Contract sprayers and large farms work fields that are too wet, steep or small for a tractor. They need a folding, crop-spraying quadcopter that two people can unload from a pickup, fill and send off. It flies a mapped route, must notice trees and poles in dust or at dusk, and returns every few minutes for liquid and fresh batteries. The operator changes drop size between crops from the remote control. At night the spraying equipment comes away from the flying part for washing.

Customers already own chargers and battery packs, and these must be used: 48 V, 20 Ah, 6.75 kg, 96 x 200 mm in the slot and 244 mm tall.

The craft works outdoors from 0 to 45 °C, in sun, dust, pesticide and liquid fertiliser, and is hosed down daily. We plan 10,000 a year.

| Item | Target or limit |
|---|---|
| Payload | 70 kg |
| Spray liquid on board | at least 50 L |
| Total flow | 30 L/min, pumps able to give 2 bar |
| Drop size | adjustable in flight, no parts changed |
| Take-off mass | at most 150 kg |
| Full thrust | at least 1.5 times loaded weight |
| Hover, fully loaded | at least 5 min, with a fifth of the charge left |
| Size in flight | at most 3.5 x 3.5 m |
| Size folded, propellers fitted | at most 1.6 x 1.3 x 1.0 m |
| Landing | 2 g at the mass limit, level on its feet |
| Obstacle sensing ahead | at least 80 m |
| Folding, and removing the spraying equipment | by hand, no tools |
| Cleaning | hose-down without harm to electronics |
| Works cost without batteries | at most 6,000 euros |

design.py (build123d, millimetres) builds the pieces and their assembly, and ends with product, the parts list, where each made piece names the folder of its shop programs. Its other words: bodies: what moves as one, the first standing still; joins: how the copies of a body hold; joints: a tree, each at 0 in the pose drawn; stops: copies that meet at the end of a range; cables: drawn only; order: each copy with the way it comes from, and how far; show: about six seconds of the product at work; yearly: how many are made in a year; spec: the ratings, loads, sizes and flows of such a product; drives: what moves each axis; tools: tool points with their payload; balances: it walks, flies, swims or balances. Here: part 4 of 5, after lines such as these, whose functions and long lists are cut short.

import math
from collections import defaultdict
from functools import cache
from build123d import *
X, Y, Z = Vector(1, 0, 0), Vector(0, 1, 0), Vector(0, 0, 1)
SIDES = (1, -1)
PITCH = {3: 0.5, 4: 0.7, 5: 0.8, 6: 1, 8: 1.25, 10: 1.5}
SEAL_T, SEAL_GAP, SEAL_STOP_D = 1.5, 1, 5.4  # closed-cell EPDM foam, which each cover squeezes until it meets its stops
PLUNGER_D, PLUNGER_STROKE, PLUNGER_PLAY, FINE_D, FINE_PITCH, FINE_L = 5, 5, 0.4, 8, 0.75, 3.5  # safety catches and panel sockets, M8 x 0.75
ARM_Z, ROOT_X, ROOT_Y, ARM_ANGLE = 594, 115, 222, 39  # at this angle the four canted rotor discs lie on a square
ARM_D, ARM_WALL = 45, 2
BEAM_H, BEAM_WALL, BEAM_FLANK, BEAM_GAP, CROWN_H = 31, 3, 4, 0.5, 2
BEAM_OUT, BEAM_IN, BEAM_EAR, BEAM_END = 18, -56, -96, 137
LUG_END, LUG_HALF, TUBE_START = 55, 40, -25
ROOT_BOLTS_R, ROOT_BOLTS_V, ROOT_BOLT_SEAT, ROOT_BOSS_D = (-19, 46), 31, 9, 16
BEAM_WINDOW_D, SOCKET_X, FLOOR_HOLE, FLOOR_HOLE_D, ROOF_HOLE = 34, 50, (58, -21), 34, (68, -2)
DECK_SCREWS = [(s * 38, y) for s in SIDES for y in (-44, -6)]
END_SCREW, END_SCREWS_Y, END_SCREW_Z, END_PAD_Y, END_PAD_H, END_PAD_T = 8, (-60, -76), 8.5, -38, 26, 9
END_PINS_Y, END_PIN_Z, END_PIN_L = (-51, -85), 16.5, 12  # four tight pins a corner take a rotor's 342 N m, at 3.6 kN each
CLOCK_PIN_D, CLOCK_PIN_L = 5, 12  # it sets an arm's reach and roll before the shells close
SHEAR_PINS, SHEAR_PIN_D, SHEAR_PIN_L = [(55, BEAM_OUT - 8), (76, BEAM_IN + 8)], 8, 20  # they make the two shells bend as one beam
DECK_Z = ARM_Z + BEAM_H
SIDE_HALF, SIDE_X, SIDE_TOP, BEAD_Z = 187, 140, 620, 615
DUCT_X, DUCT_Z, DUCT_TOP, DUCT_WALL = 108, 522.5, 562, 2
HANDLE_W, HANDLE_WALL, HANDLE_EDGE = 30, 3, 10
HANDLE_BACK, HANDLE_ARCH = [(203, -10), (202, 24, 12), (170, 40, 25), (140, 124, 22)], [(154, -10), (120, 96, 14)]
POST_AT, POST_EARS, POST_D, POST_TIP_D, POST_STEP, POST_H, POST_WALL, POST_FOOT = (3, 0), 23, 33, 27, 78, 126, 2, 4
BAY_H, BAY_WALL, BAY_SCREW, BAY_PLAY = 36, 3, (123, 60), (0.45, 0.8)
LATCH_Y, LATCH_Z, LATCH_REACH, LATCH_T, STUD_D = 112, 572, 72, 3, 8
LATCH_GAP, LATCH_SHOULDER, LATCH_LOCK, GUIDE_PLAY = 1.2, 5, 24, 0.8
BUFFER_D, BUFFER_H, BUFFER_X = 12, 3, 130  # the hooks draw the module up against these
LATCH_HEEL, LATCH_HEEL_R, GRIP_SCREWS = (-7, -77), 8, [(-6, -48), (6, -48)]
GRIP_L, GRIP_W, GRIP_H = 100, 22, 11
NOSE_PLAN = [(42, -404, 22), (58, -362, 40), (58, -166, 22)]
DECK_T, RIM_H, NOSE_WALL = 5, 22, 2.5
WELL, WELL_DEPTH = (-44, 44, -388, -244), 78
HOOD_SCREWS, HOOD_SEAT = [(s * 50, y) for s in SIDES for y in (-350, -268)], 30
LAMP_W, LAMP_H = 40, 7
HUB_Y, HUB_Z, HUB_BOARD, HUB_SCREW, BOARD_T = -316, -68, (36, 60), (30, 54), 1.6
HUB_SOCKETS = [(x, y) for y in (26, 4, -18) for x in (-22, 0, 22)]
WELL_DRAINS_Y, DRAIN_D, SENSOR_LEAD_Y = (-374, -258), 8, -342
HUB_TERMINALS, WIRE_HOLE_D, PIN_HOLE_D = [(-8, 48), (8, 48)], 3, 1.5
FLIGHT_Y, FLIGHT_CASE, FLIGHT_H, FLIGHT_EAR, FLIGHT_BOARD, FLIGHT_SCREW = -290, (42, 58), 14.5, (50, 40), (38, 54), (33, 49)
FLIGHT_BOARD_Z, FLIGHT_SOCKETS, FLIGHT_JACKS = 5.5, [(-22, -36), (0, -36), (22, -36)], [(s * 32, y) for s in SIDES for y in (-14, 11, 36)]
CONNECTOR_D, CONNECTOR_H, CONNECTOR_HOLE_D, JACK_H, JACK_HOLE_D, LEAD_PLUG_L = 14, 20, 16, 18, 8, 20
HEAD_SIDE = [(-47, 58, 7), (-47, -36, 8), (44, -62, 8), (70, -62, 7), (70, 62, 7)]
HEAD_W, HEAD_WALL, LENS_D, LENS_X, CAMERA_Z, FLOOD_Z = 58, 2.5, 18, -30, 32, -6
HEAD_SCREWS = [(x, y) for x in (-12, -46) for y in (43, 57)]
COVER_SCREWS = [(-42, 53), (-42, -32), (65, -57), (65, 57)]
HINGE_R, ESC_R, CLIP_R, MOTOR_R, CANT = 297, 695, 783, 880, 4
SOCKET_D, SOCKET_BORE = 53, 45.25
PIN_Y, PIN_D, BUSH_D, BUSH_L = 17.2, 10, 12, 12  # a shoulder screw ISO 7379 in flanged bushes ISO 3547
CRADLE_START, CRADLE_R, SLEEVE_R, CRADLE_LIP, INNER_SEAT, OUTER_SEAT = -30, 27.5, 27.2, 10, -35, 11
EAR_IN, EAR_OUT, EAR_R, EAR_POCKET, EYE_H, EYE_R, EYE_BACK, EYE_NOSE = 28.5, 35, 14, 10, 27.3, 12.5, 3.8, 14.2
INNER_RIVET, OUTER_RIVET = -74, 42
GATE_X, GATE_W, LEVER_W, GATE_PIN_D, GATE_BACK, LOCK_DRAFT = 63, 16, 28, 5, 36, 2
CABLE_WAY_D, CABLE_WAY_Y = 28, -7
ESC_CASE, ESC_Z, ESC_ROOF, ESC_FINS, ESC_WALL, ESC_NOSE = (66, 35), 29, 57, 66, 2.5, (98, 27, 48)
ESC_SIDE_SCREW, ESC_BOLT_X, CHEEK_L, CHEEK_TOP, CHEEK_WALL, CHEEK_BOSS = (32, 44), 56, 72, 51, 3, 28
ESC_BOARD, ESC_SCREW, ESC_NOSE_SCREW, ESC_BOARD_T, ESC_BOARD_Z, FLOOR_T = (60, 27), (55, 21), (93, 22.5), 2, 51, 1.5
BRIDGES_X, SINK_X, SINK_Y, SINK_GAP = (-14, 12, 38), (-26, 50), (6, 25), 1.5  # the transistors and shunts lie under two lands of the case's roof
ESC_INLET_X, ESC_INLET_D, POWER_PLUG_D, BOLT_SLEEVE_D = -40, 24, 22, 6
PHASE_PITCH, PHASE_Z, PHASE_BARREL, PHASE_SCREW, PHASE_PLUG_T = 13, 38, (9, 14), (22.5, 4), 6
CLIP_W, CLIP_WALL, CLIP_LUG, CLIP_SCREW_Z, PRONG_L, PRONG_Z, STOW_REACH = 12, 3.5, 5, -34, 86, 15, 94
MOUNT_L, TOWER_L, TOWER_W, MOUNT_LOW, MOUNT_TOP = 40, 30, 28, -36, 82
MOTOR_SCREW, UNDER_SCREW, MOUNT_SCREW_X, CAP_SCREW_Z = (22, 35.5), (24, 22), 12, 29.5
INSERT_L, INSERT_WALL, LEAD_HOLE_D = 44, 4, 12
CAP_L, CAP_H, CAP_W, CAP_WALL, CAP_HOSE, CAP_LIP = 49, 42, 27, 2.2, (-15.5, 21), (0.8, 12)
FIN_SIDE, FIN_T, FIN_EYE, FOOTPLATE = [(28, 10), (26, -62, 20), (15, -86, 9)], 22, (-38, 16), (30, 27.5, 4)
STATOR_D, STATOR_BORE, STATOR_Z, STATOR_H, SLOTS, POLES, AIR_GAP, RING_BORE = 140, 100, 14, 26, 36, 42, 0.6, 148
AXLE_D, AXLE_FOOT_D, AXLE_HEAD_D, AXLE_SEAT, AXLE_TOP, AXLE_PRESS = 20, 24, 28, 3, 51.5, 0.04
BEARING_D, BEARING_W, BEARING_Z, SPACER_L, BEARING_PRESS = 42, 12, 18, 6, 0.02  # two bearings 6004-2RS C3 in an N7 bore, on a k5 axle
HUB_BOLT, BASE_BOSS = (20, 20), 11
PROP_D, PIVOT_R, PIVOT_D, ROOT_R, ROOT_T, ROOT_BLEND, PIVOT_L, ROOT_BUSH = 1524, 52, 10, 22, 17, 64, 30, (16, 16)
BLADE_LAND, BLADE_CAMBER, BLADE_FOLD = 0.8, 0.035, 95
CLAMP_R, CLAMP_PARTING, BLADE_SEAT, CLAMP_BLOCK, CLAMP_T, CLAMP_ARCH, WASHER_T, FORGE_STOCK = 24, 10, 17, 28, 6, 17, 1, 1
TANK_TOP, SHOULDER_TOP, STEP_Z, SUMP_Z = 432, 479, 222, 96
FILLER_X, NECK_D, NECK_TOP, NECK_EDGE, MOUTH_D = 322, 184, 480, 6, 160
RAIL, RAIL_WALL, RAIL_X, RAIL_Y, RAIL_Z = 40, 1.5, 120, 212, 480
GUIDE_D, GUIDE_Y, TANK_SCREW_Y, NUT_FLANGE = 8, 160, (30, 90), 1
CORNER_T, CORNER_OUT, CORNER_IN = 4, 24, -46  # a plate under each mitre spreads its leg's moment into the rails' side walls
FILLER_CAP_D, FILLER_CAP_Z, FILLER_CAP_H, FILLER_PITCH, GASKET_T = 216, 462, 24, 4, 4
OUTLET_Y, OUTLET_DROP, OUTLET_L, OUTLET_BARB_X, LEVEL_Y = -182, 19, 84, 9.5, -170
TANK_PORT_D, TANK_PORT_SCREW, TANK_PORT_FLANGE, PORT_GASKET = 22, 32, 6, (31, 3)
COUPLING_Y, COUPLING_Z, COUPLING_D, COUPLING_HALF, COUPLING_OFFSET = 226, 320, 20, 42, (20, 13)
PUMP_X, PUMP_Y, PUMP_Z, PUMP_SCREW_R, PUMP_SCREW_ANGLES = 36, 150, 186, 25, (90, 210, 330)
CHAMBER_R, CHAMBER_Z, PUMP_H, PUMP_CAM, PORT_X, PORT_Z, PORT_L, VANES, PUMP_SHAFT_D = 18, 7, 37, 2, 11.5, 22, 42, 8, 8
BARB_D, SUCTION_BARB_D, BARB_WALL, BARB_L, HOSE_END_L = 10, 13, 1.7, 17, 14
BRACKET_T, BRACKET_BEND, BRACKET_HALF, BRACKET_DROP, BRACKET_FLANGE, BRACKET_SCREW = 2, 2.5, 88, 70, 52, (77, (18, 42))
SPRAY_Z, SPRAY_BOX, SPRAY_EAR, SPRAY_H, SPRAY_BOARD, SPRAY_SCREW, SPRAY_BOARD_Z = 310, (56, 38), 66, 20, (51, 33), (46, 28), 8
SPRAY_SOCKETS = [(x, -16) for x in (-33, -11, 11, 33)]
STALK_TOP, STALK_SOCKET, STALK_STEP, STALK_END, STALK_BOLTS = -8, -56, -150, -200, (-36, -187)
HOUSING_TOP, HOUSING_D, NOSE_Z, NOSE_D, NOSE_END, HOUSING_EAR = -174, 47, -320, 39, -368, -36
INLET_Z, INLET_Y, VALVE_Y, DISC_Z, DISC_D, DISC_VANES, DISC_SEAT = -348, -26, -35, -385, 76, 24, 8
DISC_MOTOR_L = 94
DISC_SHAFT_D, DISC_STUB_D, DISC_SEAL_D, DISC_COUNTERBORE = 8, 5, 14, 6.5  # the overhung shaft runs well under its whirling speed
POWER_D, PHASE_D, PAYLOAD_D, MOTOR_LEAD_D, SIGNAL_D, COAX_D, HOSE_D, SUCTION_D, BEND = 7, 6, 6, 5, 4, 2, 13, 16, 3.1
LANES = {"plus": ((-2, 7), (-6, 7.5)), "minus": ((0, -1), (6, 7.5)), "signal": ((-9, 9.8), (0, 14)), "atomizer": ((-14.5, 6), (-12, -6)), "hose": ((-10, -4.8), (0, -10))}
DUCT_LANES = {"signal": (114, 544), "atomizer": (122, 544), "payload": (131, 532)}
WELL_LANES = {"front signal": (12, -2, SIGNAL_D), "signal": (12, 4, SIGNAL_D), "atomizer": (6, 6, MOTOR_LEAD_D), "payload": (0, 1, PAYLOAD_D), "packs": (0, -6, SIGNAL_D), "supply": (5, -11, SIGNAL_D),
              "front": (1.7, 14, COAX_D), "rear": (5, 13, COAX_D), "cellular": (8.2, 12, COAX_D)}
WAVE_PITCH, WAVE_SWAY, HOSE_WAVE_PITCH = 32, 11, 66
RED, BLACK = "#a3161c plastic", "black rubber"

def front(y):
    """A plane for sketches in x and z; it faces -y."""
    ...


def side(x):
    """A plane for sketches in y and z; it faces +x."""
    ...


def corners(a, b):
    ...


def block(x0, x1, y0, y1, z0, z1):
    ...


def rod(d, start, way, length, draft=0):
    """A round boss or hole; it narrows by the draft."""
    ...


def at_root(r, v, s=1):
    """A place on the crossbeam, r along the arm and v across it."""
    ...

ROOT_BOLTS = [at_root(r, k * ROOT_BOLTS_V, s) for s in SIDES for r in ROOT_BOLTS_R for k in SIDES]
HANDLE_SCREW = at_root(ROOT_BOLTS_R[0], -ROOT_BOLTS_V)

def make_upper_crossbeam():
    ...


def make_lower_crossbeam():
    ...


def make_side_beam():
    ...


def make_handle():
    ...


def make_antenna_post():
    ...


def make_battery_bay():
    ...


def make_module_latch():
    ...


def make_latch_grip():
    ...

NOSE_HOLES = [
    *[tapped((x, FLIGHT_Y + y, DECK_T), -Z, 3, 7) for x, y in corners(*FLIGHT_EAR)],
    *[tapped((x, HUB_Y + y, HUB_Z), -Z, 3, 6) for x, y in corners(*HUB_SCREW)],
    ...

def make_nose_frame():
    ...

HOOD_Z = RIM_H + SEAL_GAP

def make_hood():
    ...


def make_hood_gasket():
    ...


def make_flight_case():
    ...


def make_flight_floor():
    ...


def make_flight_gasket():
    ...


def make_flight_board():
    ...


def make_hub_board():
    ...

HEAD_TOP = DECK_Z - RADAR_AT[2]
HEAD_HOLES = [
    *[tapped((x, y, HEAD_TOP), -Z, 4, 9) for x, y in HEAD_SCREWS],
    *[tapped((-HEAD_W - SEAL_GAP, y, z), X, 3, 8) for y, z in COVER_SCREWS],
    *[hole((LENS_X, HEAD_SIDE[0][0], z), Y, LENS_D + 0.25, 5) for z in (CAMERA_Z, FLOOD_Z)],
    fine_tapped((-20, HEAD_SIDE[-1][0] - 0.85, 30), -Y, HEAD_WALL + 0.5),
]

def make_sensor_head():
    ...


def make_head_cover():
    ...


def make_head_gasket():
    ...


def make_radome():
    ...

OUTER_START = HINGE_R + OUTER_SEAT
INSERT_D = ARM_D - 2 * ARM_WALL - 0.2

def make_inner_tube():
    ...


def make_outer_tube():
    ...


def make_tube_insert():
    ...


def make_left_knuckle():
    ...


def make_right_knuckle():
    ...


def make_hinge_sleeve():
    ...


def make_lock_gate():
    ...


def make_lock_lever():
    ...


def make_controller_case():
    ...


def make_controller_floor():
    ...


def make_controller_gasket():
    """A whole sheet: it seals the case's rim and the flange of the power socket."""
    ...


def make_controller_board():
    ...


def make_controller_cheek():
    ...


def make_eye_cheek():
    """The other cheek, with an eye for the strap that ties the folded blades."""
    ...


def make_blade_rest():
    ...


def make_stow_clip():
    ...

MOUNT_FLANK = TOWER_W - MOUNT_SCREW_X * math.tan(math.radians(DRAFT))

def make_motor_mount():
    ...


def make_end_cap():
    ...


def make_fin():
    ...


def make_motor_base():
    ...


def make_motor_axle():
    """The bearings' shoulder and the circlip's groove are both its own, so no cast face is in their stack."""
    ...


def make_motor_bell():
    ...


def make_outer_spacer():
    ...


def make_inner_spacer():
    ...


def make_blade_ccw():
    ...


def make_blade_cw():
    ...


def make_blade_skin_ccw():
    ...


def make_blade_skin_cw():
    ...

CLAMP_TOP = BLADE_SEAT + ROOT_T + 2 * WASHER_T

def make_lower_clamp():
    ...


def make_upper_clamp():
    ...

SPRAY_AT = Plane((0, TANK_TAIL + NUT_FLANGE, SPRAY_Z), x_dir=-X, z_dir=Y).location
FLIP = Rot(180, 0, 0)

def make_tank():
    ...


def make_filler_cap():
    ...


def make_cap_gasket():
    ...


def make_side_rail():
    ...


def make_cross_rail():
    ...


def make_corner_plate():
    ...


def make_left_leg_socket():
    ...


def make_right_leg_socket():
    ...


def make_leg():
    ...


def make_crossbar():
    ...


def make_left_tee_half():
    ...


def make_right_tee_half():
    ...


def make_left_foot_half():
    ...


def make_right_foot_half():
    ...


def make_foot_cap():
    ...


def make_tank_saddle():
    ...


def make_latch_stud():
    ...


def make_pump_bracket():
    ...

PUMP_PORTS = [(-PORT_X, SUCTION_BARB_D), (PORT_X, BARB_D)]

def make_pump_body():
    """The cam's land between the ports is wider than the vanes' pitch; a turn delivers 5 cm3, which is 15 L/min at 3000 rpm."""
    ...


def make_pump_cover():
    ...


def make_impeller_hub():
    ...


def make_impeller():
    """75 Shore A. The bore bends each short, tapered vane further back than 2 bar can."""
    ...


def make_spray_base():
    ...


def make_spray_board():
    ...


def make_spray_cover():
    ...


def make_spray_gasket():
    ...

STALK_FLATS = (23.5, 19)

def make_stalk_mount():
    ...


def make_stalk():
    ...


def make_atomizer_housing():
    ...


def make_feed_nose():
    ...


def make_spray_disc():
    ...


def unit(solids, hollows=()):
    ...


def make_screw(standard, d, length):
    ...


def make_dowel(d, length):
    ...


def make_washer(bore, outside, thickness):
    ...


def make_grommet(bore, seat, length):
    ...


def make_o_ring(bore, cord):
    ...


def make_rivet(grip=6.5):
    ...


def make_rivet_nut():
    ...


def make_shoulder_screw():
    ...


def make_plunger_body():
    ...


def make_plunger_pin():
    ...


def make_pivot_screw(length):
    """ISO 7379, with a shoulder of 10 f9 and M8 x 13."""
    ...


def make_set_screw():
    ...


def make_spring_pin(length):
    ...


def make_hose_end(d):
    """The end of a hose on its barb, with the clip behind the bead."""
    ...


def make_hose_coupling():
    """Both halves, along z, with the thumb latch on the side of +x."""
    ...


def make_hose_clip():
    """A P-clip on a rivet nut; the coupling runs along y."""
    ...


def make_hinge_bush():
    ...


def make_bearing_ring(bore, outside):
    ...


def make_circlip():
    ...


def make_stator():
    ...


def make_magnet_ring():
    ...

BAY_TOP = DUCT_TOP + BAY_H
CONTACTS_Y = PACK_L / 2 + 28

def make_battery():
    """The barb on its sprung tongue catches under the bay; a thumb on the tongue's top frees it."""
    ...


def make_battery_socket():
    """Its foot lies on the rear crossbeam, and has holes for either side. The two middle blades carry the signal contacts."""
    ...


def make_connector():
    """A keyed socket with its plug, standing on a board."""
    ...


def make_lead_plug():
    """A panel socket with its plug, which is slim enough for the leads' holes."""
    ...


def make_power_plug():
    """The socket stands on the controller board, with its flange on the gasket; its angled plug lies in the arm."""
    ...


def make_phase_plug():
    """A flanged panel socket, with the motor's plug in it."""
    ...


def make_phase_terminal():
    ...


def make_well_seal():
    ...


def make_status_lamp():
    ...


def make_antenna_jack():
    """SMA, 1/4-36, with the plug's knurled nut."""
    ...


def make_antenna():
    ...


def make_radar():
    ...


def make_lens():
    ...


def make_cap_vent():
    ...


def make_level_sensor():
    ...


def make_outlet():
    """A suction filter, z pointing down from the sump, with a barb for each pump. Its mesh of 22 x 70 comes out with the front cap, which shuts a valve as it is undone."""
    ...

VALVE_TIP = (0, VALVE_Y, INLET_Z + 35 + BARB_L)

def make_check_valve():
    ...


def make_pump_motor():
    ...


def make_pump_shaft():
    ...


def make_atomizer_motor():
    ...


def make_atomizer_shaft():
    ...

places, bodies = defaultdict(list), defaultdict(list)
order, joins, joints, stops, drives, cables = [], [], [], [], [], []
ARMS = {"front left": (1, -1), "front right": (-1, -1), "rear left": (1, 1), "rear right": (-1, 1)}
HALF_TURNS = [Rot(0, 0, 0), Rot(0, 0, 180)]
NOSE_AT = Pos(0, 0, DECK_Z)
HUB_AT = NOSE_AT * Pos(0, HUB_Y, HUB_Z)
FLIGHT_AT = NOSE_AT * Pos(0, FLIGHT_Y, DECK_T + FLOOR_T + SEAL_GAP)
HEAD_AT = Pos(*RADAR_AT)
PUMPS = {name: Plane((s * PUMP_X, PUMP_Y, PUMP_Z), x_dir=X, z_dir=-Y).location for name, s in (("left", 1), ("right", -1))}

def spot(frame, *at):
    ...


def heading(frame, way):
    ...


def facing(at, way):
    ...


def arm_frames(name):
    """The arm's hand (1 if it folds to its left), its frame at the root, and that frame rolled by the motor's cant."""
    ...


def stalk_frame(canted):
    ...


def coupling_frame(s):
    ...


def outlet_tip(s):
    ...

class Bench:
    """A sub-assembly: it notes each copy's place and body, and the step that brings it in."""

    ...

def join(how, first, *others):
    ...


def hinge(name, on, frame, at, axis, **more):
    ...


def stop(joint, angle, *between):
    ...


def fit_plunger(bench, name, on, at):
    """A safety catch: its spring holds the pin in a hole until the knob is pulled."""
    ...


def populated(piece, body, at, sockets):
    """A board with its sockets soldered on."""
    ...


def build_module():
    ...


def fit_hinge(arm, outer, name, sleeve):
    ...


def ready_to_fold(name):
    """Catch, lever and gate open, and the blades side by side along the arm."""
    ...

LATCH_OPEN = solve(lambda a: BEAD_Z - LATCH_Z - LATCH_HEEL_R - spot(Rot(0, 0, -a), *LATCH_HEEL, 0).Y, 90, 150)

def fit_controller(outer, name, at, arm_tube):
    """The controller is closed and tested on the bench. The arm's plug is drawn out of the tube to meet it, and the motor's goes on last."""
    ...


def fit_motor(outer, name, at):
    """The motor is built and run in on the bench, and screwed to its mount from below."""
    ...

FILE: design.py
def fit_propeller(craft, name, at):
    hand, rotor = arm_frames(name)[0], name + " rotor"
    prop, turning = Bench(name + " propeller", rotor), "CCW" if hand > 0 else "CW"
    prop.put("Lower clamp", at)
    for k, turn in enumerate(HALF_TURNS):
        pivot, joint = at * turn * Pos(PIVOT_R, 0, BLADE_SEAT), f"{name} blade {k + 1}"
        prop.put("Thrust washer", pivot)
        wing, root = Bench(joint + " welded", joint), pivot * Pos(0, 0, WASHER_T + ROOT_T / 2)
        blade = wing.put("Blade " + turning, root)
        join("weld", blade, wing.put("Blade skin " + turning, root, -Z))  # by infrared heat, in a jig that keeps the twist
        join("press", blade, wing.put("Blade bush", root * Pos(0, 0, -ROOT_BUSH[1] / 2)))
        prop.take(wing, heading(at, Z), 60)
        washer = prop.put("Thrust washer", pivot * Pos(0, 0, WASHER_T + ROOT_T))
        hinge(joint, rotor, pivot, (0, 0, 0), Z, range=[-BLADE_FOLD, BLADE_FOLD], holds_by=[washer, blade])
    prop.put("Upper clamp", at * Pos(0, 0, CLAMP_TOP))
    grip = CLAMP_TOP + CLAMP_T - CLAMP_PARTING
    for s in SIDES:
        prop.bolt("Blade bolt", "Lock nut M8", at * Pos(s * PIVOT_R, 0, CLAMP_PARTING + grip / 2), grip)  # the nut sets the blade's friction
    craft.take(prop, heading(at, Z))
    craft.put_all("Screw M5x50", [at * Pos(x, y, CLAMP_TOP + CLAMP_T) for x, y in corners(*HUB_BOLT)], 80, rotor)

def fit_atomizer(craft, name):
    canted, arm, disc = arm_frames(name)[2], name + " arm", name.replace("rear ", "") + " disc"
    at = stalk_frame(canted)
    stalk, head = Bench(name + " stalk", arm), Bench(name + " atomizer", arm)
    join("press", head.put("Feed nose", at), head.put("Atomizer seal", at * Pos(0, 0, NOSE_Z - 4)))
    motor, shaft = head.put_unit("Atomizer motor", "Atomizer motor shaft", at * Pos(0, 0, NOSE_Z), disc)
    head.put_all("Screw M3x8", [at * Pos(s * 12.5, 0, NOSE_Z - 3) * FLIP for s in SIDES], 80)
    join("clamp", head.put("Check valve", at, -Y), head.put("Hose end", at * Pos(*VALVE_TIP)))
    join("glue", motor, head.put("Thermal sleeve", at * Pos(0, 0, NOSE_Z + 10), Z, 100))
    head.put("Lead plug", at * Pos(0, 0, NOSE_Z + DISC_MOTOR_L))
    stalk.put("Stalk mount", at)
    stalk.put("Stalk", at, Z, 220)
    stalk.put("Atomizer housing", at, -Z)
    for screw, z, flat in zip(("Screw M4x55", "Screw M4x45"), STALK_BOLTS, STALK_FLATS):
        stalk.bolt(screw, "Lock nut M4", at * facing((0, 0, z), -Y), 2 * flat)
    stalk.take(head, heading(at, -Z), 140)
    stalk.put("Tapping screw 3.5x13", at * Pos(HOUSING_EAR, 0, NOSE_Z - 3) * FLIP, Z, 90)
    stalk.put("Spray disc", at * Pos(0, 0, DISC_Z), -Z, body=disc)
    stalk.put("Screw M3x8", at * Pos(0, 0, DISC_Z + DISC_SEAT - 2) * FLIP, body=disc)
    craft.take(stalk, heading(canted, -Z))
    craft.put_all("Screw M4x10", under_screws(canted), 14, arm)
    hinge(disc, arm, at, (0, 0, DISC_Z), Z)
    drives.append({"joint": disc, "by": [motor, shaft], "rated": 0.3, "peak": 0.7, "speed": 16000 * 6})  # its driver's 300 W leave 0.18 N m for the finest mist, up to 3.7 L/min; at 15 L/min 4800 rpm and drops of about 400 um


def under_screws(canted):
    return [canted * Pos(MOTOR_R + x, y, MOUNT_LOW - FOOTPLATE[2]) * FLIP for x, y in corners(*UNDER_SCREW)]


def build_arm(name):
    hand, flat, canted = arm_frames(name)
    rear, tip = name.startswith("rear"), canted * Pos(MOTOR_R, 0, 0)
    arm, outer = Bench(name + " arm", "platform"), Bench(name + " outer arm", name + " arm")
    knee = flat * Pos(HINGE_R, 0, 0) * Rot(0 if hand > 0 else 180, 0, 0)
    lined = Bench(name + " sleeve", outer.body)
    arm_tube, sleeve = outer.put("Outer tube", canted * side(OUTER_START).location), lined.put("Hinge sleeve", knee)
    join("glue", sleeve, lined.put("Cable liner", knee * facing((OUTER_SEAT - 7.5, CABLE_WAY_Y, 0), X), Z, 100))
    outer.take(lined, heading(knee, -X))
    outer.put("Rivet", knee * facing((OUTER_RIVET, SOCKET_D / 2, 0), Y))
    join("press", sleeve, *outer.put_all("Hinge bush", [knee * facing((0, PIN_Y, s * EYE_H), s * Z) for s in SIDES]))
    clip_at = canted * Pos(CLIP_R, 0, 0) * HALF_TURNS[(hand < 0) == rear] * Plane.YZ.location
    join("clamp", arm_tube, outer.put("Stow clip" if rear else "Blade rest", clip_at, path=[heading(flat, X) * 160]))
    outer.bolt("Screw M4x16", "Lock nut M4", clip_at * facing((0, CLIP_SCREW_Z, 0), -X), 2 * CLIP_LUG)
    plug = Bench(name + " insert", outer.body)
    insert = plug.put("Tube insert", tip * side(-INSERT_L / 2).location)
    if rear:
        join("press", insert, *plug.put_all("Insert grommet", [tip * facing((s * INSERT_L / 2, 0, 0), s * X) for s in SIDES]))
    outer.take(plug, heading(tip, X), 80)
    mount = outer.put("Motor mount", tip, X, 100)
    join("glue", arm_tube, sleeve, mount)
    join("press", arm_tube, outer.put("Arm grommet", canted * Pos(ESC_R + ESC_INLET_X, 0, ARM_D / 2)))
    if rear:
        join("press", mount, outer.put("Lead sleeve", tip * Pos(0, 0, MOUNT_LOW + 10) * FLIP))
    outer.put_all("Countersunk screw M4x12", [tip * facing((x, y, 0), (0, y, 0)) for x, y in corners(MOUNT_SCREW_X, MOUNT_FLANK)])
    fit_controller(outer, name, canted * Pos(ESC_R, 0, 0), arm_tube)
    outer.put("End cap", tip * side(MOUNT_L).location)
    outer.put_all("Screw M4x10", [tip * facing((MOUNT_L + 3, 0, s * CAP_SCREW_Z), X) for s in SIDES], 70)
    if not rear:
        outer.put("Fin", tip * Pos(0, 0, MOUNT_LOW), -Z)
        outer.put_all("Screw M4x10", under_screws(canted), 100)
    hub = fit_motor(outer, name, tip * Pos(0, 0, MOUNT_TOP))
    fit_hinge(arm, outer, name, sleeve)
    return arm, hub


def fit_nose(platform):
    nose = platform.put("Nose frame", NOSE_AT, Z, 120)
    join("press", nose, platform.put("Lead sleeve", NOSE_AT * facing(NOSE_HOLES[-1]["at"] + X * 0.6, -X)),
         platform.put("Well seal", Pos(0, 0, ARM_Z) * front(WELL[3] - NOSE_WALL - 1).location, Z, 30), *platform.put_all("Drain valve", [NOSE_AT * Pos(0, y, -WELL_DEPTH) * FLIP for y in WELL_DRAINS_Y]))
    platform.put_all("Screw M5x12", [NOSE_AT * Pos(x, -ROOT_Y - y, DECK_T) for x, y in DECK_SCREWS])
    platform.take(populated("Hub board", "platform", HUB_AT, {"Connector": HUB_SOCKETS}), Z, 120)
    platform.put_all("Screw M3x6", [HUB_AT * Pos(x, y, BOARD_T) for x, y in corners(*HUB_SCREW)], 120)
    flight, card = Bench("flight controller", "platform"), FLIGHT_AT * Pos(0, 0, FLIGHT_BOARD_Z - BOARD_T)
    case = flight.put("Flight case", FLIGHT_AT)
    flight.take(populated("Flight board", "platform", card, {"Connector": FLIGHT_SOCKETS, "Antenna jack": FLIGHT_JACKS}), -Z)
    flight.put_all("Screw M3x6", [card * Pos(x, y, 0) * FLIP for x, y in corners(*FLIGHT_SCREW)])
    for seal, spots in (("Socket seal", FLIGHT_SOCKETS), ("Grommet", FLIGHT_JACKS)):
        join("press", case, *flight.put_all(seal, [FLIGHT_AT * Pos(x, y, FLIGHT_H) for x, y in spots]))
    join("glue", platform.put("Flight floor", FLIGHT_AT * Pos(0, 0, -SEAL_GAP - FLOOR_T)), platform.put("Flight gasket", FLIGHT_AT * Pos(0, 0, -SEAL_GAP)))
    platform.take(flight, Z)
    platform.put_all("Screw M3x8", [FLIGHT_AT * Pos(x, y, 3) for x, y in corners(*FLIGHT_EAR)])
    head = Bench("sensor module", "platform")
    housing = head.put("Sensor head", HEAD_AT)
    head.put("Lead plug", HEAD_AT * facing(HEAD_HOLES[-1]["at"], Y))
    head.put("Radar", HEAD_AT, X)
    head.put_all("Screw M4x10", [HEAD_AT * facing((-3, 0, s * 20), -X) for s in SIDES], 80)
    face = HEAD_SIDE[0][0] + 0.4
    join("glue", housing, head.put("Radome", HEAD_AT * Plane.YZ.location, Z, 220),
         *[head.put(piece, HEAD_AT * facing((LENS_X, face, z), -Y)) for piece, z in (("Camera", CAMERA_Z), ("Fill light", FLOOD_Z))])
    join("glue", *[head.put(piece, HEAD_AT * side(-HEAD_W - SEAL_GAP).location, -Z) for piece in ("Head gasket", "Head cover")])
    head.put_all("Screw M3x8", [HEAD_AT * facing((-HEAD_W - SEAL_GAP - 2.5, y, z), -X) for y, z in COVER_SCREWS])
    platform.take(head, -Y, 120)
    platform.put_all("Screw M4x10", [HEAD_AT * Pos(x, y, HEAD_TOP + DECK_T) for x, y in HEAD_SCREWS])
    join("glue", nose, platform.put("Hood gasket", NOSE_AT * Pos(0, 0, RIM_H)))
    hood = Bench("hood", "platform")
    join("glue", hood.put("Hood", NOSE_AT), hood.put("Status lamp", NOSE_AT, -Z))
    platform.take(hood, Z)
    platform.put_all("Tapping screw 2.9x9.5", [NOSE_AT * Pos(x, y, HOOD_SEAT - 3) * FLIP for x, y in HOOD_SCREWS], 130)


def build_platform():
    platform, hubs = Bench("platform", "platform"), {}
    for end, turn in zip(("rear", "front"), HALF_TURNS):
        at, beam = turn * Pos(0, ROOT_Y, ARM_Z), Bench(end + " crossbeam", "platform")
        upper, tubes = beam.put("Upper crossbeam", at), []
        join("press", upper, *beam.put_all("Clocking pin", [at * Pos(*at_root(*POST_AT, s), BEAM_H - CLOCK_PIN_L) for s in SIDES]))
        for name in (end + " left", end + " right"):
            arm, hubs[name] = build_arm(name)
            beam.take(arm, -Z)
            tubes.append(arm.steps[0]["put"][0])
        under = at * Rot(0, 180, 0)
        pins = beam.put_all("Shear pin", [under * Pos(s * x, y, -SHEAR_PIN_L / 2) for s in SIDES for x, y in SHEAR_PINS])
        shells = upper, beam.put("Lower crossbeam", under)
        for shell in shells:
            join("clamp", shell, *tubes)
            join("press", shell, *pins)  # spring pins, drawn as they sit
        join("press", shell, *beam.put_all("Harness grommet", [under * Pos(s * FLOOR_HOLE[0], FLOOR_HOLE[1], BEAM_H) for s in SIDES]))
        beam.put_all("Screw M5x20", [under * Pos(x, y, ROOT_BOLT_SEAT) for x, y in ROOT_BOLTS])
        platform.take(beam, heading(turn, Y))
        if end == "rear":
            for half in HALF_TURNS:
                platform.put("Side beam", half * Rot(90, 0, 0), X)
        for s, side_beam in zip(SIDES, ("Side beam-1", "Side beam-2")):
            outward = s if end == "rear" else -s
            for k, shell in zip(SIDES, shells):
                for y in END_PINS_Y:
                    join("press", platform.put("Corner pin", at * facing((outward * (SIDE_X - END_PIN_L), y, k * END_PIN_Z), outward * X), Z, 20), shell, side_beam)
        platform.put_all("Button screw M8x12", [at * facing((s * SIDE_X, y, k * END_SCREW_Z), s * X) for s in SIDES for k in SIDES for y in END_SCREWS_Y])
    for turn, side_beam in zip(HALF_TURNS, ("Side beam-1", "Side beam-2")):
        join("glue", side_beam, *[platform.put("Buffer", turn * Pos(BUFFER_X, s * LATCH_Y, DUCT_Z), -Z) for s in SIDES])
    platform.put("Battery bay", Pos(0, 0, DUCT_TOP), Z, 80)
    platform.put_all("Tapping screw 4.2x9.5", [Pos(x, y, DUCT_TOP + 3) for x, y in corners(*BAY_SCREW)], 80)
    platform.put_all("Battery socket", [Pos(s * SOCKET_X, 0, 0) for s in SIDES], 90)
    platform.put_all("Screw M5x12", [Pos(x, ROOT_Y + y, DECK_Z + 4) for x, y in DECK_SCREWS])
    fit_nose(platform)
    for s, name in zip(SIDES, ("left", "right")):
        at, handle = Pos(s * HANDLE_SCREW[0], 0, DECK_Z) * Rot(0, 0, 90), Bench(name + " handle", "platform")
        join("glue", handle.put("Handle", at), handle.put("Cellular antenna", at * Pos(0, 0, HANDLE_BACK[-1][1] - HANDLE_WALL) * FLIP))
        platform.take(handle, Z)
    platform.put_all("Screw M5x12", [Pos(x, y, DECK_Z + 4) for x, y in corners(HANDLE_SCREW[0], ROOT_Y + HANDLE_SCREW[1])], 130)
    for name in ARMS:
        at, post = post_frame(name), Bench(name + " antenna", "platform")
        join("glue", post.put("Antenna post", at), post.put("Helix antenna", at, -Z, 130))
        platform.take(post, Z)
        platform.put_all("Screw M4x10", [at * Pos(s * POST_EARS, 0, POST_FOOT) for s in SIDES], 140)
    return platform, hubs


def post_frame(name):
    hand, flat, _ = arm_frames(name)
    return flat * Pos(*POST_AT, BEAM_H) * HALF_TURNS[hand > 0]


def fit_latches(craft):
    opened = {}
    for turn in HALF_TURNS:
        for s in SIDES:
            web = turn * Pos(0, s * LATCH_Y, LATCH_Z) * side(SIDE_X).location
            pivot = web * Pos(0, 0, LATCH_GAP)
            craft.put("Latch washer", web, body="platform")
            at = pivot if s > 0 else pivot * Pos(0, 0, LATCH_T) * Rot(0, 180, 0)
            x, y, _ = pivot.position
            name = f"{'rear' if y > 0 else 'front'} {'left' if x > 0 else 'right'} latch"
            latch = craft.put("Module latch", at, body=name, turn={"at": at.position, "axis": heading(at, -Z), "angle": 45}, path=[heading(pivot, Z) * 40])
            washer = craft.put("Wave washer", pivot * Pos(0, 0, LATCH_T), body="platform")
            craft.put("Shoulder screw", web, body="platform")
            craft.put("Lock nut M6", web * Pos(0, 0, BEAM_END - SIDE_X) * FLIP, body="platform", path=[heading(pivot, -Z) * 12, Z * 70, heading(pivot, Z) * 120])
            if y > 0:
                grip = Plane(spot(pivot, 0, GRIP_SCREWS[0][1], LATCH_T), x_dir=-Y, z_dir=heading(pivot, Z)).location
                craft.put("Latch grip", grip, body=name)
                craft.put_all("Button screw M3x14", [grip * Pos(u, 0, GRIP_H) for u, _ in GRIP_SCREWS], body=name)
            catch = name + " catch"
            hinge(name, "platform", at, (0, 0, 0), -Z, range=[0, LATCH_OPEN], after={catch: PLUNGER_STROKE}, holds_by=[washer, latch])
            fit_plunger(craft, catch, name, pivot * Pos(0, -LATCH_LOCK, LATCH_T))
            opened.update({catch: PLUNGER_STROKE, name: 90})
    joints.append({"name": "platform", "type": "slide", "on": "module", "moves": "platform", "at": [RAIL_X, GUIDE_Y, DUCT_Z], "axis": Z, "range": [0, 100], "after": opened, "comes_out": True,
                   "lifts_off": True, "holds_by": ["Module latch-1", "Latch stud-1"]})
    stop("platform", 0, "Buffer-1", "Side rail-1")


def build_craft():
    craft = build_module()
    platform, hubs = build_platform()
    craft.take(platform, Z, 150)
    fit_latches(craft)
    for name in ("rear left", "rear right"):
        fit_atomizer(craft, name)
    for name, hub in hubs.items():
        fit_propeller(craft, name, hub)
    join("snap", "Battery bay-1", *craft.put_all("Battery", [Pos(s * SOCKET_X, 0, 0) for s in SIDES], 330, "platform"))
    for s, name in zip(SIDES, ("left filler cap", "right filler cap")):
        at, cap = Pos(s * FILLER_X, 0, FILLER_CAP_Z), Bench(name, name)
        lid = cap.put("Filler cap", at)
        join("press", lid, cap.put("Cap gasket", at * Pos(0, 0, FILLER_CAP_H - 2.8 - GASKET_T), -Z))
        join("snap", lid, cap.put("Cap vent", at * Pos(0, 0, FILLER_CAP_H)))
        craft.take(cap, Z, 60)
        joints.append({"name": name, "type": "screw", "on": "module", "moves": name, "at": at.position, "axis": Z, "pitch": FILLER_PITCH, "range": [0, 1440], "comes_out": True})
    order.extend(craft.steps)


# ---------------------------------------------------------------- Harness and hoses

def via(body, *points, frame=Location()):
    return [(body, spot(frame, *p)) for p in points]


def lay(d, finish, route):
    """A cable along the route's points, with its corners rounded."""
    ways = [(b - a).normalized() for (_, a), (_, b) in zip(route, route[1:])]
    reach = [0, *[BEND * d * math.tan(math.radians(u.get_angle(v)) / 2) for u, v in zip(ways, ways[1:])], 0]
    room = [min(1, ((b - a).length - 0.5) / max(p + q, 0.1)) for (_, a), (_, b), p, q in zip(route, route[1:], reach, reach[1:])]
    through = [[*route[0], ways[0]]]
    for k, (body, at) in enumerate(route[1:-1]):
        length = reach[k + 1] * min(room[k:k + 2])
        through += [[body, at - ways[k] * length, ways[k]], [body, at + ways[k + 1] * length, ways[k + 1]]] if length > 0.3 else [[body, at, ways[k]]]
    cables.append({"d": d, "finish": finish, "through": [*through, [*route[-1], ways[-1]]]})


def along_arm(name, lead, start=TUBE_START - 10):
    """From the arm's root through its hinge to the first bolt of its controller."""
    hand, flat, canted = arm_frames(name)
    (v, z), (y, rise) = LANES[lead]

    def slack(first, count):
        across, up = {"atomizer": (0, 2), "hose": (0, -7.5)}.get(lead, (y, rise - 1))
        pitch, count = (HOSE_WAVE_PITCH, count // 2) if lead == "hose" else (WAVE_PITCH, count)
        return [(first + k * pitch + 30 * (lead == "hose"), hand * (across + WAVE_SWAY * (-1) ** k * (1 if 0 < k < count - 1 or lead == "hose" else 0.4)), up) for k in range(count)]
    return [*via("platform", (start, hand * v, z), *slack(TUBE_START + 40, 7), (HINGE_R + INNER_SEAT - 12, hand * v, z), frame=flat),
            *via(name + " arm", (OUTER_START + 8, hand * v, z), frame=flat), *via(name + " arm", *slack(OUTER_START + 56, 8), (ESC_R - ESC_BOLT_X - 15, hand * y, rise), frame=canted)]


def well_lane(s, lead):
    x, z, _ = WELL_LANES[lead]
    return s * x, ARM_Z + z


def to_hub(s, lead, socket):
    """Through the front crossbeam's window and the well's seal, and down to a plug of the hub board."""
    (x, z), end = well_lane(s, lead), spot(HUB_AT, *socket, BOARD_T + CONNECTOR_H * (socket in HUB_SOCKETS))
    return via("platform", (x, WELL[3] - 9, z), (end.X, end.Y, max(z, end.Z + 19)), end)


def to_flight(x, z, at, height, rise):
    """Up out of the well in front of the flight controller, and down onto a plug in its roof."""
    end, ahead = spot(FLIGHT_AT, *at, FLIGHT_BOARD_Z + height), FLIGHT_Y - FLIGHT_CASE[1] - 10
    return via("platform", (x, ahead, z), (x, ahead, end.Z + rise), end + Z * rise, end)


def to_jack(s, lead, jack):
    (x, z), riser = well_lane(s, lead), s * (29 + 3 * jack)
    return via("platform", (x, -ROOT_Y, z), (x, WELL[3] - 9, z), (riser, WELL[3] - 30, DECK_Z - 5)) + to_flight(riser, DECK_Z - 5, FLIGHT_JACKS[jack + 3 * (s < 0)], JACK_H, 6.5 + 2.5 * jack)


def from_hub(s, lead, y, socket):
    """From the hub board down through the front crossbeam's floor and into a side beam's duct."""
    (x, z), (lane, height) = well_lane(s, lead), DUCT_LANES[lead]
    return to_hub(s, lead, socket)[::-1] + via("platform", (x, y, z), (s * FLOOR_HOLE[0], y, z), (s * FLOOR_HOLE[0], y, height), (s * lane, y, height))


def out_of_duct(s, lead, x, y):
    """Up through the rear crossbeam's floor."""
    lane, height = DUCT_LANES[lead]
    return via("platform", (s * lane, y, height), (s * x, y, height), (s * x, y, ARM_Z + LANES[lead][0][1]))


def wire_arm(name):
    (s, end), (hand, _, canted), arm = ARMS[name], arm_frames(name), name + " arm"
    esc, plug, back = canted * Pos(ESC_R, 0, 0), ESC_INLET_X - POWER_PLUG_D / 2, ROOT_Y + BEAM_IN - 1
    for lead, z in (("plus", ARM_Z + 2), ("minus", ARM_Z - 6)):
        y, rise = LANES[lead][1]
        feed = [(s * SOCKET_X, back, z)] if end > 0 else [(s * (SOCKET_X + 34), 114, z - 4), (s * 125, 114, z - 4), (s * 125, -114, z - 4), (s * SOCKET_X, -114, z - 4)]
        lay(POWER_D, RED if hand * y < 0 else BLACK, [*via("platform", *feed, (s * SOCKET_X, end * (back + 14), z)), *along_arm(name, lead),
                                                      *via(arm, (plug + 2, hand * y, rise), frame=esc)])
    x, z = well_lane(s, "front signal")
    start = from_hub(s, "signal", -195, (s * 22, 4)) + out_of_duct(s, "signal", 48, 207) if end > 0 else to_hub(s, "front signal", (s * 22, 26))[::-1] + via("platform", (x, -218, z))
    lay(SIGNAL_D, BLACK, [*start, *along_arm(name, "signal"), *via(arm, (plug, 0, LANES["signal"][1][1]), frame=esc)])
    for k, x in zip((-1, 1, 0), BRIDGES_X):
        y, rise = k * PHASE_PITCH, MOTOR_R - ESC_R - 62
        lane = [(x + 16, 0.75 * y, PHASE_Z), (ESC_SCREW[0], 0.75 * y, PHASE_Z), (ESC_CASE[0] + 8, y, PHASE_Z)] if k else []
        lay(PHASE_D, BLACK, via(arm, (x + 4, 2 * k, PHASE_Z), *lane, (ESC_NOSE[0] - PHASE_BARREL[1], y, PHASE_Z), frame=esc))
        lay(PHASE_D, BLACK, via(arm, (ESC_NOSE[0] + PHASE_PLUG_T - 0.3, y, PHASE_Z), (rise, y, PHASE_Z), (rise, k * 6.5, MOUNT_TOP - 8), (rise, k * 6.5, MOUNT_TOP + STATOR_Z - 4), frame=esc))


def wire_side(s, side_name):
    name = "rear " + side_name
    hand, _, canted = arm_frames(name)
    stalk, arm, past_bolts = stalk_frame(canted), name + " arm", ESC_R + ESC_BOLT_X + 15
    (y, z), (_, low) = LANES["atomizer"][1], LANES["hose"][1]
    lay(SIGNAL_D, RED if s > 0 else BLACK, [*via("platform", (s * (SOCKET_X + 34), 121, 586), (s * 133, 121, 586), (s * 133, -121, 586), (s * 59, -121, 586), (s * 59, -184, 585), (s * 5, -184, 583)),
                                            *to_hub(s, "supply", HUB_TERMINALS[s > 0])])
    lay(POWER_D, RED if s > 0 else BLACK, via("platform", *[(k * (SOCKET_X - 34), CONTACTS_Y + 10 + 8 * s, BAY_TOP - 20) for k in SIDES]))
    lay(MOTOR_LEAD_D, BLACK, [*from_hub(s, "atomizer", -202, (s * 22, -18)), *out_of_duct(s, "atomizer", 54, 213), *along_arm(name, "atomizer"),
                              *via(arm, (past_bolts, hand * y, z), (MOTOR_R - 50, 7, 4), (MOTOR_R, 0, 4), (MOTOR_R, 0, MOUNT_LOW - 4), frame=canted),
                              *via(arm, (7, 0, STALK_BOLTS[0] + 8), *[(9 * (-1) ** k, 0, STALK_BOLTS[0] - 10 - WAVE_PITCH * k) for k in range(5)], (6, 0, STALK_BOLTS[1] - 4), (0, 0, NOSE_Z + DISC_MOTOR_L + LEAD_PLUG_L), frame=stalk)])
    inlet, outlet = (spot(PUMPS[side_name], x, -PORT_L, PORT_Z) for x, _ in PUMP_PORTS)
    sump, (upper, lower) = outlet_tip(s), (spot(coupling_frame(s), 0, 0, k * COUPLING_HALF) for k in SIDES)
    lay(SUCTION_D, BLACK, via("module", sump, sump + Y * 36, (inlet.X, inlet.Y, sump.Z + 14), inlet))
    lay(HOSE_D, BLACK, via("module", outlet, (outlet.X, outlet.Y, 92), (s * 120, 192, 92), (lower.X, lower.Y, STEP_Z), lower))
    lay(HOSE_D, BLACK, [*via("module", upper, (upper.X, upper.Y, 385), (s * 136, 182, 454), (s * 96, 146, 454), (s * 44, 160, 454)),
                        *via("platform", (s * 54, 186, 526), (s * 63, 200, ARM_Z + LANES["hose"][0][1])), *along_arm(name, "hose", TUBE_START + 22),
                        *via(arm, (past_bolts, 0, low), (MOTOR_R - 50, -7.5, 4.5), (MOTOR_R + MOUNT_L + CAP_HOSE[1], -7.5, 4.5), (MOTOR_R + MOUNT_L + CAP_HOSE[1], -19, -60), frame=canted),
                        *via(arm, (6, VALVE_Y + 4, -74), (0, VALVE_Y, STALK_END + 20), VALVE_TIP, frame=stalk)])
    plug = spot(SPRAY_AT, *SPRAY_SOCKETS[2 - (s > 0)], SPRAY_BOARD_Z + BOARD_T + CONNECTOR_H)
    lay(MOTOR_LEAD_D, BLACK, via("module", plug, plug + Y * 17, (s * PUMP_X, plug.Y + 17, PUMP_Z), (s * PUMP_X, PUMP_Y + BRACKET_T + 62, PUMP_Z)))


def wire_antennas(s, side_name):
    lane = DUCT_LANES["payload"][0]
    for jack, end, sy in ((0, "front", -1), (2, "rear", 1)):
        post, roof = post_frame(f"{end} {side_name}"), Vector(s * (ROOF_HOLE[0] + 3.4), sy * (ROOT_Y + ROOF_HOLE[1]), DECK_Z + 4)
        route = [*via("platform", (0, 0, 20), (0, 0, 4), (0, 26, 4), frame=post), *via("platform", roof, roof - Z * 21)]
        if sy > 0:
            route += via("platform", (s * 64, 214, 580), (s * 64, 214, 551), (s * lane, 214, 551), (s * lane, -206, 551), (s * 68, -206, 551), (s * 68, -206, ARM_Z + 16))
        lay(COAX_D, BLACK, route + to_jack(s, end, jack))
    x, arch = s * HANDLE_SCREW[0], DECK_Z + HANDLE_ARCH[-1][1]
    lay(COAX_D, BLACK, via("platform", (x, -40, DECK_Z + HANDLE_BACK[-1][1] - HANDLE_WALL - 1), (x, -40, arch), (x, -128, arch), (x, -157, DECK_Z + 12), (x, -147, DECK_Z + 2), (x, -118, DECK_Z + 2), (x, -118, 606), (s * 47, -118, 606), (s * 47, -178, 606))
        + to_jack(s, "cellular", 1))


def lay_harness():
    for name in ARMS:
        wire_arm(name)
    for s, side_name in zip(SIDES, ("left", "right")):
        wire_side(s, side_name)
        wire_antennas(s, side_name)
    (lane, height), plug_z = DUCT_LANES["payload"], SPRAY_BOARD_Z + BOARD_T + CONNECTOR_H
    payload, gauge = (spot(SPRAY_AT, *SPRAY_SOCKETS[k], plug_z) for k in (0, -1))
    lay(PAYLOAD_D, BLACK, [*from_hub(1, "payload", -210, (0, 26)), *via("platform", (lane, 215, height)), *via("module", (payload.X, 262, height), (payload.X, payload.Y + 20, 400), payload + Y * 20, payload)])
    lay(SIGNAL_D, BLACK, via("module", gauge, gauge + Y * 15, (gauge.X, gauge.Y + 15, 370), (gauge.X, 268, TANK_TOP + 4), (gauge.X, LEVEL_Y + 55, TANK_TOP + 4), (-12, LEVEL_Y + 15, TANK_TOP + 12)))
    lay(SIGNAL_D, BLACK, [*via("platform", (SOCKET_X + 34, 121, ARM_Z), (133, 121, ARM_Z), (133, -121, ARM_Z), (59, -121, ARM_Z), (59, -186, ARM_Z), (0, -186, well_lane(0, "packs")[1])), *to_hub(0, "packs", (0, 4))])
    lay(SIGNAL_D, BLACK, via("platform", *[(k * (SOCKET_X - 34), CONTACTS_Y - 10, BAY_TOP - 20) for k in SIDES]))
    (lamp, link, sensors), hub = FLIGHT_SOCKETS, spot(HUB_AT, 0, -18, BOARD_T + CONNECTOR_H)
    lay(SIGNAL_D, BLACK, via("platform", hub, hub + Z * 14) + to_flight(0, DECK_Z - 8, link, CONNECTOR_H, 12.5))
    plug, light = spot(FLIGHT_AT, *lamp, FLIGHT_BOARD_Z + CONNECTOR_H), Vector(-14, NOSE_PLAN[0][1] + 7, DECK_Z + HOOD_Z + LAMP_H / 2)
    lay(COAX_D, BLACK, via("platform", plug, plug + Z * 9, light + Y * 14, light))
    socket = spot(HEAD_AT, *HEAD_HOLES[-1]["at"])
    lay(SIGNAL_D, BLACK, via("platform", socket + Y * LEAD_PLUG_L, (socket.X, SENSOR_LEAD_Y, ARM_Z), (WELL[0] + 16, SENSOR_LEAD_Y, ARM_Z), (-8, SENSOR_LEAD_Y - 16, ARM_Z))
        + to_flight(sensors[0], ARM_Z, sensors, CONNECTOR_H, 12.5))
    lay(SIGNAL_D, BLACK, via("platform", socket - Y * FINE_L) + via("platform", (-20, 40, 30), (-20, 0, 0), (0, 0, 0), frame=HEAD_AT))
    for z in (CAMERA_Z, FLOOD_Z):
        lay(COAX_D, BLACK, via("platform", (LENS_X, HEAD_SIDE[0][0] + 20, z), (LENS_X, -5, z), (-12, -4, z / 8), (0, -4, z / 8), frame=HEAD_AT))


# ---------------------------------------------------------------- Product

CASTING, PROFILE, SHEET = [(grade, "#1b1d21 paint") for grade in ("aluminium A380", "aluminium 6061-T6", "aluminium 5052-H32")]
ARM_TUBE = ("aluminium 7075-T6", "#20242a paint")
NYLON, WETTED, BLACK_ASA = [(grade, "#17191c plastic") for grade in ("PA6-GF30", "PP-GF30", "ASA")]
RED_ASA, STAINLESS, RUBBER, BOARD = ("ASA", "#b8222b plastic"), ("stainless steel 304", "stainless steel"), ("rubber EPDM", "black rubber"), ("FR4", "green plastic")
FOAM = ("foam", "black rubber")
PLUNGER = "stainless spring index plunger M8 x 0.75, pin 5, stroke 5"


def copies(piece, shape):
    return [at * shape for at in places[piece]]


def made(folder, stock, **more):
    return {"folder": folder, "material": stock[0], "finish": stock[1], **more}


def bought(name, finish, grams, **more):
    return {"bought": name, "finish": finish, "grams": grams, **more}


def standard(name):
    return {"bought": name, "material": "stainless steel 304", "finish": "stainless steel"}


def thread(d, start, way, length, male=False, pitch=None):
    return {"male": male, "d": d, "pitch": pitch or PITCH[d], "from": start, "to": Vector(start) + way * length}


def spraying(turns):
    return {**{name + " rotor": 360 * turns for name in ARMS}, "left disc": 360 * turns, "right disc": 360 * turns, "left pump": -360 * turns, "right pump": -360 * turns}


def stowing(*parts, turns=0):
    return {f"{name} {part}": ready_to_fold(name)[f"{name} {part}"] + 360 * turns * (part == "rotor") for name in ARMS for part in parts}


build_craft()
lay_harness()

if __name__ == "__main__":
    assembly = Compound(children=[
        *copies("Upper crossbeam", make_upper_crossbeam()),  # Upper crossbeam
        *copies("Lower crossbeam", make_lower_crossbeam()),  # Lower crossbeam
        *copies("Side beam", make_side_beam()),  # Side beam
        *copies("Handle", make_handle()),  # Handle
        *copies("Antenna post", make_antenna_post()),  # Antenna post
        *copies("Battery bay", make_battery_bay()),  # Battery bay
        *copies("Module latch", make_module_latch()),  # Module latch
        *copies("Latch grip", make_latch_grip()),  # Latch grip
        *copies("Nose frame", make_nose_frame()),  # Nose frame
        *copies("Hood", make_hood()),  # Hood
        *copies("Hood gasket", make_hood_gasket()),  # Hood gasket
        *copies("Flight case", make_flight_case()),  # Flight case
        *copies("Flight floor", make_flight_floor()),  # Flight floor
        *copies("Flight gasket", make_flight_gasket()),  # Flight gasket
        *copies("Flight board", make_flight_board()),  # Flight board
        *copies("Hub board", make_hub_board()),  # Hub board
        *copies("Sensor head", make_sensor_head()),  # Sensor head
        *copies("Head cover", make_head_cover()),  # Head cover
        *copies("Head gasket", make_head_gasket()),  # Head gasket
        *copies("Radome", make_radome()),  # Radome
        *copies("Inner tube", make_inner_tube()),  # Inner tube
        *copies("Outer tube", make_outer_tube()),  # Outer tube
        *copies("Tube insert", make_tube_insert()),  # Tube insert
        *copies("Left knuckle", make_left_knuckle()),  # Left knuckle
        *copies("Right knuckle", make_right_knuckle()),  # Right knuckle
        *copies("Hinge sleeve", make_hinge_sleeve()),  # Hinge sleeve
        *copies("Lock gate", make_lock_gate()),  # Lock gate
        *copies("Lock lever", make_lock_lever()),  # Lock lever
        *copies("Controller case", make_controller_case()),  # Controller case
        *copies("Controller floor", make_controller_floor()),  # Controller floor
        *copies("Controller gasket", make_controller_gasket()),  # Controller gasket
        *copies("Controller board", make_controller_board()),  # Controller board
        *copies("Controller cheek", make_controller_cheek()),  # Controller cheek
        *copies("Eye cheek", make_eye_cheek()),  # Eye cheek

        *copies("Blade rest", make_blade_rest()),  # Blade rest
        *copies("Stow clip", make_stow_clip()),  # Stow clip
        *copies("Motor mount", make_motor_mount()),  # Motor mount
        *copies("End cap", make_end_cap()),  # End cap
        *copies("Fin", make_fin()),  # Fin
        *copies("Motor base", make_motor_base()),  # Motor base
        *copies("Motor axle", make_motor_axle()),  # Motor axle
        *copies("Motor bell", make_motor_bell()),  # Motor bell
        *copies("Outer spacer", make_outer_spacer()),  # Outer spacer
        *copies("Inner spacer", make_inner_spacer()),  # Inner spacer
        *copies("Lower clamp", make_lower_clamp()),  # Lower clamp
        *copies("Upper clamp", make_upper_clamp()),  # Upper clamp
        *copies("Blade CCW", make_blade_ccw()),  # Blade CCW
        *copies("Blade CW", make_blade_cw()),  # Blade CW
        *copies("Blade skin CCW", make_blade_skin_ccw()),  # Blade skin CCW
        *copies("Blade skin CW", make_blade_skin_cw()),  # Blade skin CW
        *copies("Tank", make_tank()),  # Tank
        *copies("Filler cap", make_filler_cap()),  # Filler cap
        *copies("Cap gasket", make_cap_gasket()),  # Cap gasket
        *copies("Side rail", make_side_rail()),  # Side rail
        *copies("Cross rail", make_cross_rail()),  # Cross rail
        *copies("Corner plate", make_corner_plate()),  # Corner plate
        *copies("Left leg socket", make_left_leg_socket()),  # Left leg socket
        *copies("Right leg socket", make_right_leg_socket()),  # Right leg socket
        *copies("Latch stud", make_latch_stud()),  # Latch stud
        *copies("Leg", make_leg()),  # Leg
        *copies("Crossbar", make_crossbar()),  # Crossbar
        *copies("Left tee half", make_left_tee_half()),  # Left tee half
        *copies("Right tee half", make_right_tee_half()),  # Right tee half
        *copies("Left foot half", make_left_foot_half()),  # Left foot half
        *copies("Right foot half", make_right_foot_half()),  # Right foot half
        *copies("Foot cap", make_foot_cap()),  # Foot cap
        *copies("Tank saddle", make_tank_saddle()),  # Tank saddle
        *copies("Pump bracket", make_pump_bracket()),  # Pump bracket
        *copies("Pump body", make_pump_body()),  # Pump body
        *copies("Pump cover", make_pump_cover()),  # Pump cover
        *copies("Impeller hub", make_impeller_hub()),  # Impeller hub
        *copies("Impeller", make_impeller()),  # Impeller
        *copies("Spray base", make_spray_base()),  # Spray base
        *copies("Spray cover", make_spray_cover()),  # Spray cover
        *copies("Spray gasket", make_spray_gasket()),  # Spray gasket
        *copies("Spray board", make_spray_board()),  # Spray board
        *copies("Stalk mount", make_stalk_mount()),  # Stalk mount
        *copies("Stalk", make_stalk()),  # Stalk
        *copies("Atomizer housing", make_atomizer_housing()),  # Atomizer housing
        *copies("Feed nose", make_feed_nose()),  # Feed nose
        *copies("Spray disc", make_spray_disc()),  # Spray disc
        *copies("Stator", make_stator()),  # Stator
        *copies("Magnet ring", make_magnet_ring()),  # Magnet ring
        *copies("Bearing outer ring", make_bearing_ring(27.6, BEARING_D)),  # Bearing outer ring
        *copies("Bearing inner ring", make_bearing_ring(AXLE_D, 27)),  # Bearing inner ring
        *copies("Circlip", make_circlip()),  # Circlip
        *copies("Thrust washer", make_washer(PIVOT_D + 0.2, 2 * ROOT_R, WASHER_T)),  # Thrust washer
        *copies("Hinge bush", make_hinge_bush()),  # Hinge bush
        *copies("Hinge bolt", make_pivot_screw(2 * EAR_OUT)),  # Hinge bolt
        *copies("Blade bolt", make_pivot_screw(PIVOT_L)),  # Blade bolt
        *copies("Blade bush", make_washer(PIVOT_D + 0.04, *ROOT_BUSH)),  # Blade bush
        *copies("Shear pin", make_spring_pin(SHEAR_PIN_L)),  # Shear pin
        *copies("Corner pin", make_spring_pin(END_PIN_L)),  # Corner pin
        *copies("Plunger body", make_plunger_body()),  # Plunger body
        *copies("Plunger pin", make_plunger_pin()),  # Plunger pin
        *copies("Buffer", unit([rod(BUFFER_D, (0, 0, 0), -Z, BUFFER_H)])),  # Buffer
        *copies("Latch washer", make_washer(STUD_D + 0.2, 16, LATCH_GAP)),  # Latch washer
        *copies("Hose end", make_hose_end(BARB_D)),  # Hose end
        *copies("Suction hose end", make_hose_end(SUCTION_BARB_D)),  # Suction hose end
        *copies("Hose coupling", make_hose_coupling()),  # Hose coupling
        *copies("Hose clip", make_hose_clip()),  # Hose clip
        *copies("Insert grommet", make_grommet(30, INSERT_D - 2 * INSERT_WALL, 4)),  # Insert grommet
        *copies("Grommet", make_grommet(6, JACK_HOLE_D, 3)),  # Grommet
        *copies("Lead sleeve", make_grommet(MOTOR_LEAD_D, LEAD_HOLE_D, 10)),  # Lead sleeve
        *copies("Socket seal", make_grommet(CONNECTOR_D - 0.4, CONNECTOR_HOLE_D, 3)),  # Socket seal
        *copies("Well seal", make_well_seal()),  # Well seal
        *copies("Drain valve", make_grommet(4, DRAIN_D, 2.5)),  # Drain valve
        *copies("Cable liner", make_washer(CABLE_WAY_D - 3.5, CABLE_WAY_D - 0.4, 5)),  # Cable liner
        *copies("Bolt sleeve", make_washer(4.2, BOLT_SLEEVE_D - 0.1, ARM_D - 1)),  # Bolt sleeve
        *copies("Port gasket", make_washer(TANK_PORT_D, *PORT_GASKET)),  # Port gasket
        *copies("Arm grommet", make_grommet(POWER_PLUG_D - 0.5, ESC_INLET_D, 4.5)),  # Arm grommet
        *copies("Harness grommet", make_grommet(FLOOR_HOLE_D - 3, FLOOR_HOLE_D - 0.3, 4)),  # Harness grommet
        *copies("Stud spacer", make_washer(6.2, 10, RAIL - RAIL_WALL)),  # Stud spacer
        *copies("Thermal pad", unit([block(*SINK_X, *SINK_Y, 0, SINK_GAP)])),  # Thermal pad
        *copies("Thermal sleeve", make_washer(36, 42, 40)),  # Thermal sleeve
        *copies("Board spacer", make_washer(3.2, 6, ESC_BOARD_Z - ESC_BOARD_T - ESC_Z + SEAL_GAP)),  # Board spacer
        *copies("Battery", make_battery()),  # Battery
        *copies("Battery socket", make_battery_socket()),  # Battery socket
        *copies("Connector", make_connector()),  # Connector
        *copies("Lead plug", make_lead_plug()),  # Lead plug
        *copies("Power plug", make_power_plug()),  # Power plug
        *copies("Phase plug", make_phase_plug()),  # Phase plug
        *copies("Phase terminal", make_phase_terminal()),  # Phase terminal
        *copies("Antenna jack", make_antenna_jack()),  # Antenna jack
        *copies("Helix antenna", make_antenna()),  # Helix antenna
        *copies("Cellular antenna", unit([block(-45, 45, -3, 3, 0, 1)])),  # Cellular antenna
        *copies("Radar", make_radar()),  # Radar
        *copies("Camera", make_lens()),  # Camera
        *copies("Fill light", make_lens()),  # Fill light
        *copies("Status lamp", make_status_lamp()),  # Status lamp
        *copies("Level sensor", make_level_sensor()),  # Level sensor
        *copies("Outlet strainer", make_outlet()),  # Outlet strainer
        *copies("Cap vent", make_cap_vent()),  # Cap vent
        *copies("Check valve", make_check_valve()),  # Check valve
        *copies("Pump motor", make_pump_motor()),  # Pump motor
        *copies("Pump motor shaft", make_pump_shaft()),  # Pump motor shaft
        *copies("Pump seal", make_washer(PUMP_SHAFT_D, 16, 4)),  # Pump seal
        *copies("Pump O-ring", make_o_ring(38, 1.5)),  # Pump O-ring
        *copies("Atomizer motor", make_atomizer_motor()),  # Atomizer motor
        *copies("Atomizer motor shaft", make_atomizer_shaft()),  # Atomizer motor shaft
        *copies("Atomizer seal", make_washer(DISC_SHAFT_D, DISC_SEAL_D, 4)),  # Atomizer seal
        *copies("Rivet nut", make_rivet_nut()),  # Rivet nut
        *copies("Shoulder screw", make_shoulder_screw()),  # Shoulder screw
        *copies("Wave washer", make_washer(8.4, 16, 0.5)),  # Wave washer
        *copies("Rivet", make_rivet()),  # Rivet
        *copies("Corner rivet", make_rivet(CORNER_T + RAIL_WALL)),  # Corner rivet
        *copies("Guide pin", make_dowel(GUIDE_D, 60)),  # Guide pin
        *copies("Lock pin", make_dowel(GATE_PIN_D, LEVER_W)),  # Lock pin
        *copies("Clocking pin", make_dowel(CLOCK_PIN_D, CLOCK_PIN_L)),  # Clocking pin
        *copies("Button screw M8x12", make_screw("ISO7380", 8, 12)),  # Button screw M8x12
        *copies("Button screw M5x10", make_screw("ISO7380", 5, 10)),  # Button screw M5x10
        *copies("Gate screw", make_set_screw()),  # Gate screw
        *copies("Button screw M3x14", make_screw("ISO7380", 3, 14)),  # Button screw M3x14
        *copies("Countersunk screw M4x12", make_screw("ISO10642", 4, 12)),  # Countersunk screw M4x12
        *copies("Countersunk screw M5x16", make_screw("ISO10642", 5, 16)),  # Countersunk screw M5x16
        *copies("Screw M3x6", make_screw("ISO4762", 3, 6)),  # Screw M3x6
        *copies("Screw M3x8", make_screw("ISO4762", 3, 8)),  # Screw M3x8
        *copies("Screw M3x35", make_screw("ISO4762", 3, 35)),  # Screw M3x35
        *copies("Screw M3x50", make_screw("ISO4762", 3, 50)),  # Screw M3x50
        *copies("Screw M4x10", make_screw("ISO4762", 4, 10)),  # Screw M4x10
        *copies("Screw M4x16", make_screw("ISO4762", 4, 16)),  # Screw M4x16
